A maker of large V-twin motorcycles needs an exhaust header pipe for one cylinder, with a heated oxygen sensor. It carries burnt gas from the cylinder head to the next pipe. The two cylinders must breathe alike, so its gas path must match the other header, though its outlet lies close to the port. Mechanics must be able to change the sensor, and sample this cylinder's gas through an M10 x 1 plugged port.

Datum: port centre on the head face; x toward the first stud, y 90° anticlockwise seen from outside, z out of the head.

Fixed neighbours:
- Head: 54 mm port; three M8 studs on a 98 mm circle at 0°, 105° and 255°; gasket cut to suit the pipe.
- Next pipe: 60.325 mm outside, wall 1.24 to 1.65 mm. Its end is at (224, 40, 35) and it runs away along (0.77, 0.61, 0.21). Three springs, 120° apart, pull 100 N each.
- Sensor: M18 x 1.5, four wires, 12 V.

| Need | Target or limit |
|---|---|
| Yearly volume | 6,000 |
| Gas path, head face to outlet end | 580 to 750 mm |
| Clear bore, sensor tip aside | at least 48 mm |
| Reach out from head face | at most 190 mm |
| Room behind head face | 65 mm deep, only beyond 70 mm from port axis |
| Mass with sensor | at most 2.2 kg |
| Gas | 850 °C, 0.5 bar |
| Overlap with next pipe | at least 30 mm |
| Diametral play, each sliding face | at most 0.6 mm |
| Sealing face, finished pipe | flat within 0.2 mm |
| Sensor tip in gas | at least 9 mm |
| Sensor lead | at least 500 mm |
| Tools | on each nut, a socket 18 mm across outside and 60 mm long; on the sensor, a slotted one 30 mm across outside |
| Works cost, sensor included | aim €110 |

**Design reasoning**

**Getting 600 mm of pipe into 260**

If my outlet reaches about 34 mm over the next pipe, it ends 258 mm to the side of the port and 42 mm out from the head: 261 mm in a straight line. The gas path must be at least 580 mm, so the pipe has to waste length somewhere.

The simplest detour goes straight out, across and back. Even with square corners, 2h + 258 − 42 = 580 gives h = 182 mm, and half a tube makes that 211 mm. The limit is 190 mm, and rounded corners only make it worse. So I wind the pipe into a loop beside the port and let its tail dip behind the head face, where the brief leaves room. A flat loop would run into itself, so this one climbs: its sections are turned 45° and 10° to one another at the seams.

**One tube size for nearly everything**

Tube of 50.8 x 1.6 mm has a bore of 47.6 mm, which misses 48 mm. Tube of 60.3 mm stands 1.6 mm further out all round, and would take more than half of the gap beside the nut sockets, which is under 3 mm already. At 57.15 x 1.6 mm the bore is 53.95 mm, which leaves nearly 6 mm for flattening in the bends.

The wall follows from mass. The section is 279 mm², so 578 mm of tube weighs 279 x 578 x 7.93e-6 = 1.28 kg. A 2 mm wall adds 0.31 kg and brings the whole pipe to 1.83 + 0.31 = 2.14 kg, so a wall just 5% over size would pass 2.2 kg. Pressure hardly matters: 0.05 x 27.8 / 1.6 gives a hoop stress of 0.9 MPa.

Mild steel would scale at these temperatures. A stabilised stainless such as 321 would serve, but the cost aim settles it on plain 304, in a single wall without a liner.

**Closing the loop**

The bends add up to 14 + 114 + 60 + 125 = 313°. In one length, the formed end would come round into the bender's tooling. Bought elbows would avoid that at the price of more seams. I take three sections and two butt seams:

- The tail pipe has a 14° kick, an 87 mm straight for the bosses, and a 114° bend.
- The middle bend is a plain 60° elbow.
- The inlet bend turns 125° and then runs straight to the flange.

All are drawn over a mandrel. The radius is 80 mm except at the inlet, where it is 64 mm. That bend decides how far the pipe stands out: it starts 72 mm from the head, and 72 + 63 + 29 = 164 mm. At two tube diameters, 114 mm, it would reach 213 mm. It starts just past the sockets on the nuts, which end 69 mm out, so the tube beside them is straight.

The tube also has to meet the flange 10° out of the bend's plane. I cut its end aslant, which saves a second bend.

**The head joint**

The flange is 9 mm thick, with three ears and a 14 mm collar. The collar keeps the tube's weld well away from the sealing face. Its socket is oval like the slanting tube end, so the weld gap stays close all round. Turned from solid, the flange needs a disc 116 mm across and 23 mm thick, about 1.9 kg, for a part of about 0.27 kg. At 6,000 a year I have it investment cast, with stock on the face and in the port, and then machine both and drill the stud holes.

**A joint that can move**

Over 261 mm and a rise of 600 K, steel grows 261 x 18e-6 x 600 = 2.8 mm. The next pipe has to give by that much. A bolted outlet would also tie the two pipes rigidly, and any misalignment would load the studs, so I use a slip joint, which can open and tilt a little against its springs. A sleeve goes round the next pipe. A cone in the sleeve stops the pipe, and the springs hold it there. Gas pressure pushes the joint apart with about 0.05 x 2,860 = 143 N, against 300 N from the springs.

A ring inside the next pipe would shield the gap, but its play would hang on that pipe's wall. Turned to 56.7 mm, it would have 0.33 mm in a 1.65 mm wall but 1.1 mm in a 1.24 mm wall, against 0.6 mm allowed. So the sleeve does the work alone, and is long enough for the whole overlap. It is drawn from 1.52 mm sheet in stages and butt welded to the tail, 32 mm behind the pipe's seat, so no bead lies in the sliding gap.

Each spring pulls on a bent 5 mm wire hook, which bears it 10.7 mm above its feet. The stress is 100 x 10.7 / 2 / 12.27 = 44 MPa. In 4 mm wire it would be 85 MPa. That is easy when cold, but at 500 °C annealed 304 may yield at little over 90 MPa, and a hook that sags lets hot gas out of the joint.

**Getting at the sensor**

The sensor sits on the tail's long straight. Standing square to the tube, it would point straight at the inlet bend, so its boss leans 25° along the tube and 20° across it, and the socket should pass that bend on its inside. The sampling boss stands square, nearer the outlet. Both bosses are turned from 304 bar, with a saddle milled to the tube. The holes in the tube, 20 and 11.5 mm, are wider than the taps.

I buy the sensor as one unit with its sealed connector and its lead, which runs in a heat sleeve of silicone-coated glass fibre, a stainless M10 x 1 plug, because zinc plate won't stand the heat, and a copper washer that is renewed at each opening.

**Order of assembly**

All welds are TIG with argon in the bore. Bosses and hooks go on the tail first, while it is open. The sleeve follows, then the middle bend. The inlet bend is welded to the flange separately, and the last seam closes the loop with flange and outlet held on dummy faces. The bosses are drilled and tapped after welding. A large chuck won't pass the inlet bend, so it must do this before the loop is closed. Plug, leak test and sensor come last.

**Check against the brief**

- Volume: met in the choice of processes; 6,000 a year suits casting and press tools.
- Gas path: 303 + 84 + 191 + 21.5 + 66 = 665.5 mm to the sleeve's mouth, and 632 mm to the seat where the next pipe begins. Met either way. The other header's length isn't given, so the match itself is to be confirmed with the buyer.
- Bore: 53.95 mm at the narrowest as drawn. Met; flattening in the bends is to be gauged with a ball.
- Reach from the head: 164 mm. Met.
- Behind the face: 59 mm deep, and no nearer than 77 mm to the port axis. Met.
- Mass: about 1.8 kg. Met.
- Pressure: met, at 0.9 MPa, and about 1.3 MPa where the inlet bend thins to 1.1 mm; 304 bears tens of MPa at the 650 °C expected there. Life at 850 °C gas is to be tested.
- Overlap: 34 mm, of which 30 mm lies in the sleeve's close band. Met. The next pipe's spring hooks must leave room for that.
- Play: 60.8 − 60.325 = 0.48 mm in the sleeve, whatever the next pipe's wall. Met as drawn; tolerances on the two pipes may add only 0.12 mm together, so the band must be sized to suit.
- Springs: met cold; even with full sideways bending, 50 x √(10.7² + 10²) / 12.27 = 60 MPa, against a yield stress of about 200 MPa. Hot, 44 MPa is about half the yield stress, but the sideways bending of the spread legs comes on top, and the inside of the heel's bend is worse off unless the weld runs right up to it. To be tested. The springs' ends have to fit over the 5 mm wire.
- Flatness: the face is machined before welding, so 0.2 mm afterwards is to be tested. If it warps, it must keep stock for a skim before the loop is closed.
- Sensor tip: 10.5 mm into the gas, from the wall to the tip's centre. Met.
- Sampling: the M10 x 1 port lies ahead of the next pipe, and no part of the header stands in line with its plug. Met.
- Lead: about 600 mm, in its heat sleeve. Met; clips on the motorcycle must hold it off the hot pipe. It is drawn lying loose, partly where the next pipe goes, so its way round that pipe is still to be laid out.
- Tools: the nut sockets clear the tube, by under 3 mm on the side it leans to. I estimate room for a tool of about 32 mm at the sensor, so the 30 mm socket is to be tried on the first weldment; if it rubs, the boss's lean must change.
- Cost: not costed, so the €110 stays open until parts, welding and sensor are priced. Plain 304, one tube size, the cast flange and the pressed sleeve serve it.

Other trade-offs remain. The outside of the bends thins to about 1.6 x 64 / 92.6 = 1.1 mm at the inlet and 1.2 mm elsewhere, and so tight a bend may wrinkle, which bending trials must settle before the radius is fixed. The port sits 8 mm off the studs' centroid, so the gasket is pressed less on one side. The cone is a dead stop, so growth toward the next pipe has to move that pipe. Whether its mounts allow 2.8 mm is still to be asked of the buyer; if not, the joint needs room to slide. With no ring to shield it, the sleeve's gap opens toward the gas, and only the seat on the cone and the close band hold the gas back: leakage there and at the gasket is to be tested hot.

design.py (build123d, millimetres) builds the pieces and their assembly, and ends with product, the parts list, where each made piece names the folder of its shop programs. Its other words: bodies: what moves as one, the first standing still; joins: how the copies of a body hold; joints: a tree, each at 0 in the pose drawn; cables: drawn only; order: each copy with the way it comes from, and how far; show: about six seconds of the product at work; stands: false if it is held, hung or bolted down; mounted: what a wall, door or bench holds; comes_out: pulls right out; part_of: the larger machine; yearly: how many are made in a year; spec: the ratings, loads, sizes and flows of such a product.

FILE: design.py
"""Looped exhaust header of a V-twin motorcycle, with heated oxygen sensor."""

import math

from build123d import *


TUBE_D = 57.15
TUBE_R = TUBE_D / 2
WALL = 1.6
EDGE_BREAK = 0.3  # on each sawn tube end; the welds' raised beads are left off
WIDE_BEND = 80  # centre-line radius
TIGHT_BEND = 64

# Slip joint, measured from the tail's end. The next pipe's sized end, 60.325 outside (2 3/8 inch) whatever its wall,
# goes 34 into the sleeve, until the springs seat it on the cone behind the band
SLEEVE_T, SLEEVE_L = 1.52, 66
CONE_AT, BAND_AT, FLARE_AT, LIP_AT = 24, 33, 63, 65
BAND_BORE, LIP_BORE = 60.8, 62
SLEEVE_BORES = [(TUBE_D - 2 * SLEEVE_T, 0), (TUBE_D - 2 * SLEEVE_T, CONE_AT), (BAND_BORE, BAND_AT), (BAND_BORE, FLARE_AT),
                (LIP_BORE, LIP_AT), (LIP_BORE, SLEEVE_L)]

# Tube sections, from the outlet toward the head: rows of (feed, turn, bend angle, bend radius)
TAIL = [(32, 0, 14, WIDE_BEND), (87, 180, 114, WIDE_BEND), (5, 0, 0, 0)]
MIDDLE = [(0, 0, 60, WIDE_BEND)]
INLET = [(0, 0, 125, TIGHT_BEND), (59, 0, 0, 0)]
MITRE, MITRE_TURN, MITRE_BACK = 10, -90, 7.5  # the flange end is cut aslant, as the bender can't grip for a last slight bend
MIDDLE_TWIST, INLET_TWIST = 45, 10  # set by the welding fixture; they give the loop its climb

# Head flange, for three M8 studs and locknuts round the port. It lies flat on a full-face gasket, so the ears are not drawn across air.
FLANGE_D, FLANGE_T = 70, 9
COLLAR_D, COLLAR_H, COLLAR_FILLET = 62.5, 14, 1.5
PORT_D, SOCKET_PLAY, SOCKET_L, SOCKET_FILLET = 54, 0.25, 1.5, 0.25  # the socket is oval like the mitre, for a close weld gap all round
SOCKET_SHIFT = SOCKET_L / 2 * math.tan(math.radians(MITRE))  # toward the side that the tube leans to
EAR_W, EAR_BLEND, STUD_HOLE = 18, 14, 9
STUD_CIRCLE, STUD_SPREAD = 98, 105
STUDS = [Vector(STUD_CIRCLE / 2, 0).rotate(Axis.Z, angle) for angle in (0, STUD_SPREAD, -STUD_SPREAD)]

# Bosses on the tail's long straight: distance along it, and angle round it
SENSOR_AT, SENSOR_ROUND = 53, -131
SENSOR_CANT, SENSOR_LEAN = -20, 25  # across and along the tube: the sensor and its socket pass under the inlet bend
SENSOR_BOSS_D, SENSOR_BOSS_H, BOSS_CHAMFER = 25, 14, 0.5
SENSOR_THREAD, SENSOR_PITCH = 18, 1.5  # M18 x 1.5 oxygen sensor port
SAMPLE_AT, SAMPLE_ROUND = 7, 160
SAMPLE_BOSS_D, SAMPLE_BOSS_H = 16, 7  # takes the plug's whole thread
SKIRT_D, SKIRT_RIM, SKIRT_TOP = 22, 0.8, 3.5
PLUG_THREAD, PLUG_PITCH = 10, 1  # M10 x 1 port for a DIN 908 plug
SENSOR_HOLE, SAMPLE_HOLE = 20, 11.5  # in the tube
SENSOR_BOSS_FOOT, SAMPLE_BOSS_FOOT = 11, 2.5  # reach below the tube's crown

# Spring hooks: two feet, welded to the tube up to their heels, and between them a V that leans toward the outlet
HOOK_AT, HOOK_ROUND = 28, 150
HOOKS = 3  # evenly spaced, so that the springs pull along the pipe's axis
HOOK_WIRE, HOOK_BEND = 5, 6
HOOK_FOOT, HOOK_SPAN, HOOK_RISE, HOOK_LEAN = 13, 20, 19.5, 60
HOOK_APEX = Vector(HOOK_FOOT, 0, 0) + Vector(HOOK_RISE, 0, 0).rotate(Axis.Y, -HOOK_LEAN)
HOOK_CORNERS = [Vector(0, -HOOK_SPAN / 2), Vector(HOOK_FOOT, -HOOK_SPAN / 2), HOOK_APEX, Vector(HOOK_FOOT, HOOK_SPAN / 2), Vector(0, HOOK_SPAN / 2)]
SPRING_PULL = 100  # newtons on each hook

# Bought: DIN 908 plug, stainless because zinc plate won't stand the heat, and its DIN 7603 washer
PLUG_L, PLUG_COLLAR_D, PLUG_COLLAR_H, PLUG_KEY, PLUG_SOCKET = 8, 14, 3, 5, 5
PLUG_RELIEF = 1.5 * PLUG_PITCH
WASHER_HOLE, WASHER_D, WASHER_T = 10.2, 14, 1  # copper, as is usual on exhausts; renewed at each opening

# Bought: oxygen sensor with its lead and connector
SEAL_D, SEAL_T, SENSOR_HEX, SENSOR_HEX_H = 22, 1.5, 22, 7
BODY_D, BODY_TOP, CRIMP_D, SENSOR_TOP = 16.5, 29, 12, 35
SENSOR_THREAD_L, GUARD_D, GUARD_TIP = 8.5, 12, 29
GUARD_HOLE, GUARD_HOLES_AT = 2, -23  # gas holes
CONNECTOR_L = 45
CONNECTOR_STEPS = [(26, 13, 0, 2), (25, 12, 2, 11), (28, 14, 11, 35), (31, 16, 35, CONNECTOR_L)]  # width, height, from, to
SHROUD_W, SHROUD_H, SHROUD_DEPTH = 25, 11, 22
WAYS, WAY_PITCH, WIRE_SEAL_D, WIRE_SEAL_SUNK = 4, 6, 4.5, 1
TAB_W, TAB_T, TAB_L = 1.5, 0.8, 9
LATCH_RAMP, LATCH_W = [(6, 24), (8.5, 24), (8.5, 25.5), (6, 33)], 4  # for the harness plug's latch
LEAD_D, WIRE_D = 6.5, 1.7

HEADING, PITCH, OUTLET_HEIGHT = 12, 0.8, 31.9
CONNECTOR_AT = Pos(195, -223, 8) * Rot(0, 0, -19) * Rot(90, 0, 0)
LEAD_TURN = [(-129, -72, 83), (-123, -72, 95)]  # back from the sensor's end, below the inlet bend
LEAD_ROUTE = [*LEAD_TURN, (-110, -63, 103), (-83, -53, 101), (-46, -35, 92), (0, -13, 84), (47, 3, 76), (96, 16, 66), (139, 21, 50),
              (174, 17, 34), (204, 1, 20), (223, -32, 8), (230, -69, 3.5), (222, -116, 3.5), (208, -167, 5), (198, -204, 8)]

UP = (Align.CENTER, Align.CENTER, Align.MIN)
DOWN = (Align.CENTER, Align.CENTER, Align.MAX)


def swing(angle, radius):
    """From the start of a bend to its end: the tube runs along z and bends toward x."""
    return Pos(radius, 0, 0) * Rot(0, angle, 0) * Pos(-radius, 0, 0)


def follow(rows):
    """The centre line of a tube section, and the place where it ends."""
    at, edges = Location(), []
    for feed, turn, angle, radius in rows:
        start, at = at, at * Pos(0, 0, feed) * Rot(0, 0, turn)
        if feed:
            edges.append(Edge.make_line(start.position, at.position))
        if angle:
            edges.append(Edge.make_three_point_arc(*[(at * swing(angle * k / 2, radius)).position for k in range(3)]))
            at = at * swing(angle, radius)
    return Wire(edges), at


def on_tube(along, around):
    """A place on a straight tube: z points out of it, x along it."""
    return Rot(0, 0, around) * Plane((TUBE_R, 0, along), x_dir=(0, 0, 1), z_dir=(1, 0, 0)).location


SENSOR_PORT = follow(TAIL[:1])[1] * on_tube(SENSOR_AT, SENSOR_ROUND) * Rot(SENSOR_CANT, SENSOR_LEAN, 0)
SAMPLE_PORT = follow(TAIL[:1])[1] * on_tube(SAMPLE_AT, SAMPLE_ROUND)
MITRE_FACE = follow(INLET)[1] * Pos(0, 0, -MITRE_BACK) * Rot(0, 0, MITRE_TURN) * Rot(0, MITRE, 0)


def bent_tube(rows):
    path = follow(rows)[0]
    with BuildPart() as tube:
        with BuildSketch():
            Circle(TUBE_R)
            Circle(TUBE_R - WALL, mode=Mode.SUBTRACT)
        sweep(path=path)
        chamfer([face.outer_wire().edge() for face in tube.faces().filter_by(GeomType.PLANE)], EDGE_BREAK)
    return tube.part


def turned(points):
    """A round body about z, from its section as (diameter, z)."""
    with BuildPart() as body:
        with BuildSketch(Plane.XZ):
            Polygon(*[(d / 2, z) for d, z in points], align=None)
        revolve(axis=Axis.Z)
    return body.part


def make_inlet_bend():
    with BuildPart() as inlet:
        add(bent_tube(INLET))
        split(bisect_by=Plane(MITRE_FACE), keep=Keep.BOTTOM)
    return inlet.part


def make_middle_bend():
    return bent_tube(MIDDLE)


def make_tail_pipe():
    with BuildPart() as tail:
        add(bent_tube(TAIL))
        for port, d in ((SENSOR_PORT, SENSOR_HOLE), (SAMPLE_PORT, SAMPLE_HOLE)):
            with Locations(port):
                Cylinder(d / 2, 2 * d, mode=Mode.SUBTRACT)
    return tail.part


def flange_body(stock=0):
    """The flange as cast, with stock on its sealing face (z = 0) and in its port."""
    with BuildPart() as body:
        with BuildSketch(Plane.XY.offset(-stock)) as outline:
            Circle(FLANGE_D / 2)
            for stud in STUDS:
                SlotCenterPoint(stud / 2, stud, EAR_W)
            fillet([v for v in outline.vertices() if math.isclose(math.hypot(v.X, v.Y), FLANGE_D / 2, abs_tol=0.01)], EAR_BLEND)
        extrude(amount=FLANGE_T + stock)
        Cylinder(COLLAR_D / 2, FLANGE_T + COLLAR_H, align=UP)
        fillet(body.edges().filter_by(GeomType.CIRCLE).filter_by(lambda e: math.isclose(e.radius, COLLAR_D / 2)).sort_by(Axis.Z)[0], COLLAR_FILLET)
        with BuildSketch(Plane((SOCKET_SHIFT, 0, FLANGE_T + COLLAR_H))):
            Ellipse(TUBE_R / math.cos(math.radians(MITRE)) + SOCKET_SHIFT + SOCKET_PLAY, TUBE_R + SOCKET_PLAY)
        extrude(amount=-SOCKET_L, mode=Mode.SUBTRACT)
        fillet(body.edges().filter_by(GeomType.ELLIPSE).sort_by(Axis.Z)[0], SOCKET_FILLET)
        Hole(PORT_D / 2 - stock)
    return body.part


def make_flange():
    with BuildPart() as flange:
        add(flange_body())
        with Locations(*STUDS):
            Hole(STUD_HOLE / 2)
    return flange.part


def make_outlet_sleeve():
    return turned(SLEEVE_BORES + [(d + 2 * SLEEVE_T, z) for d, z in reversed(SLEEVE_BORES)])


def saddled(section, thread, cant=0, lean=0):
    """A turned boss, tapped through and hollowed to sit on the tube, whose crown passes through the origin."""
    with BuildPart() as boss:
        add(turned(section))
        Hole(thread / 2)
        with Locations(Rot(cant, lean, 0).inverse() * Pos(0, 0, -TUBE_R) * Rot(0, 90, 0)):
            Cylinder(TUBE_R, TUBE_D, mode=Mode.SUBTRACT)
    return boss.part


def make_sensor_boss():
    return saddled([(0, -SENSOR_BOSS_FOOT), (SENSOR_BOSS_D, -SENSOR_BOSS_FOOT), (SENSOR_BOSS_D, SENSOR_BOSS_H - BOSS_CHAMFER),
                    (SENSOR_BOSS_D - 2 * BOSS_CHAMFER, SENSOR_BOSS_H), (0, SENSOR_BOSS_H)], SENSOR_THREAD, SENSOR_CANT, SENSOR_LEAN)


def make_sampling_boss():
    return saddled([(0, -SAMPLE_BOSS_FOOT), (SKIRT_D, -SAMPLE_BOSS_FOOT), (SKIRT_D, SKIRT_RIM), (SAMPLE_BOSS_D, SKIRT_TOP),
                    (SAMPLE_BOSS_D, SAMPLE_BOSS_H), (0, SAMPLE_BOSS_H)], PLUG_THREAD)


def hook_line():
    with BuildLine() as line:
        FilletPolyline(*HOOK_CORNERS, radius=HOOK_BEND)
    return line.wire()


def make_spring_hook():
    path = hook_line()
    with BuildPart() as hook:
        with BuildSketch(Plane(HOOK_CORNERS[0], z_dir=(1, 0, 0))):
            Circle(HOOK_WIRE / 2)
        sweep(path=path)
    return hook.part


def make_sampling_plug():
    neck = PLUG_THREAD - 1.6 * PLUG_PITCH
    with BuildPart() as plug:
        add(turned([(0, -PLUG_L), (neck, -PLUG_L), (PLUG_THREAD, 0.8 * PLUG_PITCH - PLUG_L), (PLUG_THREAD, -PLUG_RELIEF), (neck, -PLUG_RELIEF),
                    (neck, 0), (PLUG_COLLAR_D, 0), (PLUG_COLLAR_D, PLUG_COLLAR_H), (0, PLUG_COLLAR_H)]))
        chamfer(plug.edges().sort_by(Axis.Z)[-1], 0.5)
        with BuildSketch(Plane.XY.offset(PLUG_COLLAR_H)):
            RegularPolygon(PLUG_KEY / 2, 6, major_radius=False)
        extrude(amount=-PLUG_SOCKET, mode=Mode.SUBTRACT)
    return plug.part


def make_plug_washer():
    return turned([(WASHER_HOLE, 0), (WASHER_D, 0), (WASHER_D, WASHER_T), (WASHER_HOLE, WASHER_T)])


def make_oxygen_sensor():
    """Guard, thread, captive sealing ring (on z = 0), hexagon, body and crimped end."""
    with BuildPart() as sensor:
        add(turned([(0, -GUARD_TIP), (GUARD_D - 3, -GUARD_TIP), (GUARD_D, 2 - GUARD_TIP), (GUARD_D, -SENSOR_THREAD_L), (SENSOR_THREAD, -SENSOR_THREAD_L),
                    (SENSOR_THREAD, 0), (SEAL_D, 0), (SEAL_D, SEAL_T), (BODY_D, SEAL_T), (BODY_D, BODY_TOP), (CRIMP_D, BODY_TOP + 2),
                    (CRIMP_D, SENSOR_TOP - 1), (CRIMP_D - 2, SENSOR_TOP), (0, SENSOR_TOP)]))
        with BuildSketch(Plane.XY.offset(SEAL_T)):
            RegularPolygon(SENSOR_HEX / 2, 6, major_radius=False)
            Circle(0.56 * SENSOR_HEX, mode=Mode.INTERSECT)
        extrude(amount=SENSOR_HEX_H)
        with Locations(*[Pos(0, 0, GUARD_HOLES_AT) * Rot(90, a, 0) for a in (0, 90)]):
            Cylinder(GUARD_HOLE / 2, 2 * GUARD_D, mode=Mode.SUBTRACT)
    return sensor.part


def make_connector():
    """The wires enter at z = 0, and the harness plug at the far end."""
    with BuildPart() as connector:
        for width, height, start, end in CONNECTOR_STEPS:
            with BuildSketch(Plane.XY.offset(start)):
                RectangleRounded(width, height, height / 3)
            extrude(amount=end - start)
        with BuildSketch(Plane.XY.offset(CONNECTOR_L)):
            RectangleRounded(SHROUD_W, SHROUD_H, SHROUD_H / 3)
        extrude(amount=-SHROUD_DEPTH, mode=Mode.SUBTRACT)
        with GridLocations(WAY_PITCH, 0, WAYS, 1):
            Cylinder(WIRE_SEAL_D / 2, WIRE_SEAL_SUNK, align=UP, mode=Mode.SUBTRACT)
            with Locations((0, 0, CONNECTOR_L - SHROUD_DEPTH)):
                Box(TAB_W, TAB_T, TAB_L, align=UP)
        with BuildSketch(Plane.YZ):
            Polygon(*LATCH_RAMP, align=None)
        extrude(amount=LATCH_W / 2, both=True)
    return connector.part


TAIL_AT = Pos(0, 0, OUTLET_HEIGHT) * Rot(0, 0, HEADING) * Rot(0, -PITCH, 0) * Plane((0, 0, 0), x_dir=(0, 1, 0), z_dir=(-1, 0, 0)).location
MIDDLE_AT = TAIL_AT * follow(TAIL)[1] * Rot(0, 0, MIDDLE_TWIST)
INLET_AT = MIDDLE_AT * follow(MIDDLE)[1] * Rot(0, 0, INLET_TWIST)
FLANGE_AT = INLET_AT * MITRE_FACE * Pos(0, 0, FLANGE_T + COLLAR_H - SOCKET_L) * Rot(180, 0, 0)
SLEEVE_AT = TAIL_AT * Rot(0, 180, 0)
SENSOR_BOSS_AT = TAIL_AT * SENSOR_PORT
SENSOR_SEAT = SENSOR_BOSS_AT * Pos(0, 0, SENSOR_BOSS_H)
SAMPLE_BOSS_AT = TAIL_AT * SAMPLE_PORT
PLUG_SEAT = SAMPLE_BOSS_AT * Pos(0, 0, SAMPLE_BOSS_H)
HOOK_DROP = math.sqrt((TUBE_R + HOOK_WIRE / 2) ** 2 - (HOOK_SPAN / 2) ** 2) - TUBE_R
HOOKS_AT = [TAIL_AT * on_tube(HOOK_AT, HOOK_ROUND + 360 * k / HOOKS) * Pos(0, 0, HOOK_DROP) * Rot(0, 0, 180) for k in range(HOOKS)]

if __name__ == "__main__":
    hook = make_spring_hook()
    assembly = Compound(children=[
        TAIL_AT * make_tail_pipe(),  # Tail pipe-1
        MIDDLE_AT * make_middle_bend(),  # Middle bend-1
        INLET_AT * make_inlet_bend(),  # Inlet bend-1
        FLANGE_AT * make_flange(),  # Flange-1
        SLEEVE_AT * make_outlet_sleeve(),  # Outlet sleeve-1
        SENSOR_BOSS_AT * make_sensor_boss(),  # Sensor boss-1
        SAMPLE_BOSS_AT * make_sampling_boss(),  # Sampling boss-1
        *[place * hook for place in HOOKS_AT],  # Spring hook
        PLUG_SEAT * make_plug_washer(),  # Plug washer-1
        PLUG_SEAT * Pos(0, 0, WASHER_T) * make_sampling_plug(),  # Sampling plug-1
        SENSOR_SEAT * make_oxygen_sensor(),  # Oxygen sensor-1
        CONNECTOR_AT * make_connector(),  # Connector-1
    ])


def point(place, x=0, y=0, z=0):
    return list((place * Pos(x, y, z)).position)


def way(place, length=1):
    return list(Plane(place).z_dir * length)


def made(folder, finish="stainless steel", **more):
    return {"folder": folder, "material": "stainless steel 304", "finish": finish, **more}


def thread(male, d, pitch, start, end):
    return [{"male": male, "d": d, "pitch": pitch, "from": [0, 0, start], "to": [0, 0, end]}]


def lead():
    """The sleeved lead, and the two signal and two heater wires that fan out of it into the connector."""
    route = [Vector(point(SENSOR_SEAT, z=SENSOR_TOP)), *map(Vector, LEAD_ROUTE)]
    ways = [way(SENSOR_SEAT), *[list((b - a).normalized()) for a, b in zip(route, route[2:] + route[-1:])]]
    cables = [{"d": LEAD_D, "finish": "black rubber", "through": [["pipe", list(p), w] for p, w in zip(route, ways)]}]
    for k, colour in enumerate(("black", "dark grey", "white", "white")):
        side = k - (WAYS - 1) / 2
        start = route[-1] + Plane(CONNECTOR_AT).x_dir * side * LEAD_D / 5
        cables.append({"d": WIRE_D, "finish": f"{colour} plastic",
                       "through": [["pipe", list(start), ways[-1]], ["pipe", point(CONNECTOR_AT, x=side * WAY_PITCH, z=WIRE_SEAL_SUNK), way(CONNECTOR_AT)]]})
    return cables


product = {
    "name": "Motorcycle exhaust header with oxygen sensor",
    "yearly": 6000,
    "part_of": "motorcycle engine",
    "stands": False,
    "mounted": ["Flange-1"],  # studs, nuts, gasket, springs, the next pipe, the lead's clips and the heater's fuse belong to the motorcycle
    "pieces": {
        "Tail pipe": made("tail_pipe"),
        "Middle bend": made("middle_bend"),
        "Inlet bend": made("inlet_bend"),
        "Flange": made("flange"),
        "Outlet sleeve": made("outlet_sleeve"),
        "Sensor boss": made("sensor_boss", threads=thread(False, SENSOR_THREAD, SENSOR_PITCH, SENSOR_BOSS_H, 0)),
        "Sampling boss": made("sampling_boss", threads=thread(False, PLUG_THREAD, PLUG_PITCH, SAMPLE_BOSS_H, 0)),
        "Spring hook": made("spring_hook"),
        "Plug washer": {"bought": "flat sealing ring DIN 7603 10 x 14 x 1, copper, for M10", "material": "copper, annealed", "finish": "copper", "grams": 0.64},
        "Sampling plug": {"bought": "screw plug DIN908 M10x1, stainless A4, hexagon socket 5", "material": "stainless steel 316", "finish": "stainless steel", "grams": 7.3,
                          "threads": thread(True, PLUG_THREAD, PLUG_PITCH, -PLUG_RELIEF, -PLUG_L)},
        "Oxygen sensor": {"bought": "heated zirconia oxygen sensor M18x1.5, 12 V 8 W, with sealing ring and four-wire lead in silicone-coated glass-fibre sleeve", "material": "stainless steel 304",
                          "finish": "stainless steel", "grams": 75, "threads": thread(True, SENSOR_THREAD, SENSOR_PITCH, 0, -SENSOR_THREAD_L)},
        "Connector": {"bought": "sealed 4-way connector with 1.5 mm tabs, 24 V 14 A, on the sensor's lead", "material": "PA6-GF30", "finish": "black plastic", "grams": 12},
    },
    "bodies": {"pipe": [], "plug": ["Sampling plug-1"]},
    "joins": [[a, b, "weld"] for a, b in (  # TIG, with argon in the bore
        ("Sensor boss-1", "Tail pipe-1"), ("Sampling boss-1", "Tail pipe-1"), *[(f"Spring hook-{k + 1}", "Tail pipe-1") for k in range(HOOKS)],
        ("Outlet sleeve-1", "Tail pipe-1"), ("Middle bend-1", "Tail pipe-1"), ("Flange-1", "Inlet bend-1"), ("Inlet bend-1", "Middle bend-1"))],
    "joints": [{"name": "sampling plug", "type": "screw", "on": "pipe", "moves": "plug", "at": point(PLUG_SEAT), "axis": way(PLUG_SEAT),
                "pitch": PLUG_PITCH, "range": [0, 360 * PLUG_L / PLUG_PITCH], "comes_out": True}],
    "cables": lead(),
    "order": [
        {"put": ["Tail pipe-1"]},
        {"put": ["Sensor boss-1"], "from": way(SENSOR_BOSS_AT), "travel": 30},
        {"put": ["Sampling boss-1"], "from": way(SAMPLE_BOSS_AT), "travel": 30},
        *[{"put": [f"Spring hook-{k}"], "from": way(place), "travel": 30} for k, place in enumerate(HOOKS_AT, 1)],
        {"put": ["Outlet sleeve-1"], "from": way(SLEEVE_AT), "travel": 60},
        {"put": ["Middle bend-1"], "from": way(MIDDLE_AT), "travel": 60},
        {"group": "inlet", "steps": [{"put": ["Flange-1"]}, {"put": ["Inlet bend-1"], "from": way(FLANGE_AT), "travel": 40}]},
        {"put": ["@inlet"], "from": way(INLET_AT), "travel": 60},
        *[{"put": [copy], "from": way(PLUG_SEAT), "travel": 30} for copy in ("Plug washer-1", "Sampling plug-1")],
        # One bought unit with its lead. The sensor is screwed in, like the plug, with anti-seize; the connector only trails after it
        {"put": ["Oxygen sensor-1", "Connector-1"], "path": [way(SENSOR_SEAT, GUARD_TIP + 3), [80, -20, 20]]},
    ],
    "show": [{"move": {"sampling plug": 360 * PLUG_L / PLUG_PITCH}, "seconds": 3}, {"move": {"sampling plug": 0}, "seconds": 3}],

    "spec": {
        "volts": 12, "watts": 8,
        "hot": {"Inlet bend-1": 650, "Middle bend-1": 600, "Tail pipe-1": 500},
        "mates": [["Sensor boss-1", "M18x1.5"], ["Sampling boss-1", "M10x1"], ["Flange-1", f"PCD {STUD_CIRCLE}"]],
        "flows": [{"of": "exhaust gas", "bar": 0.5, "in": point(FLANGE_AT, z=FLANGE_T + COLLAR_H / 2), "out": point(SLEEVE_AT, z=FLARE_AT), "bore": 50}],
        "loads": [{"in": "Tail pipe-1", "bar": 0.5},
                  *[{"on": f"Spring hook-{k}", "newtons": SPRING_PULL, "way": way(SLEEVE_AT), "at": point(place, *hook_line().position_at(0.5))}
                    for k, place in enumerate(HOOKS_AT, 1)]],
    },
}
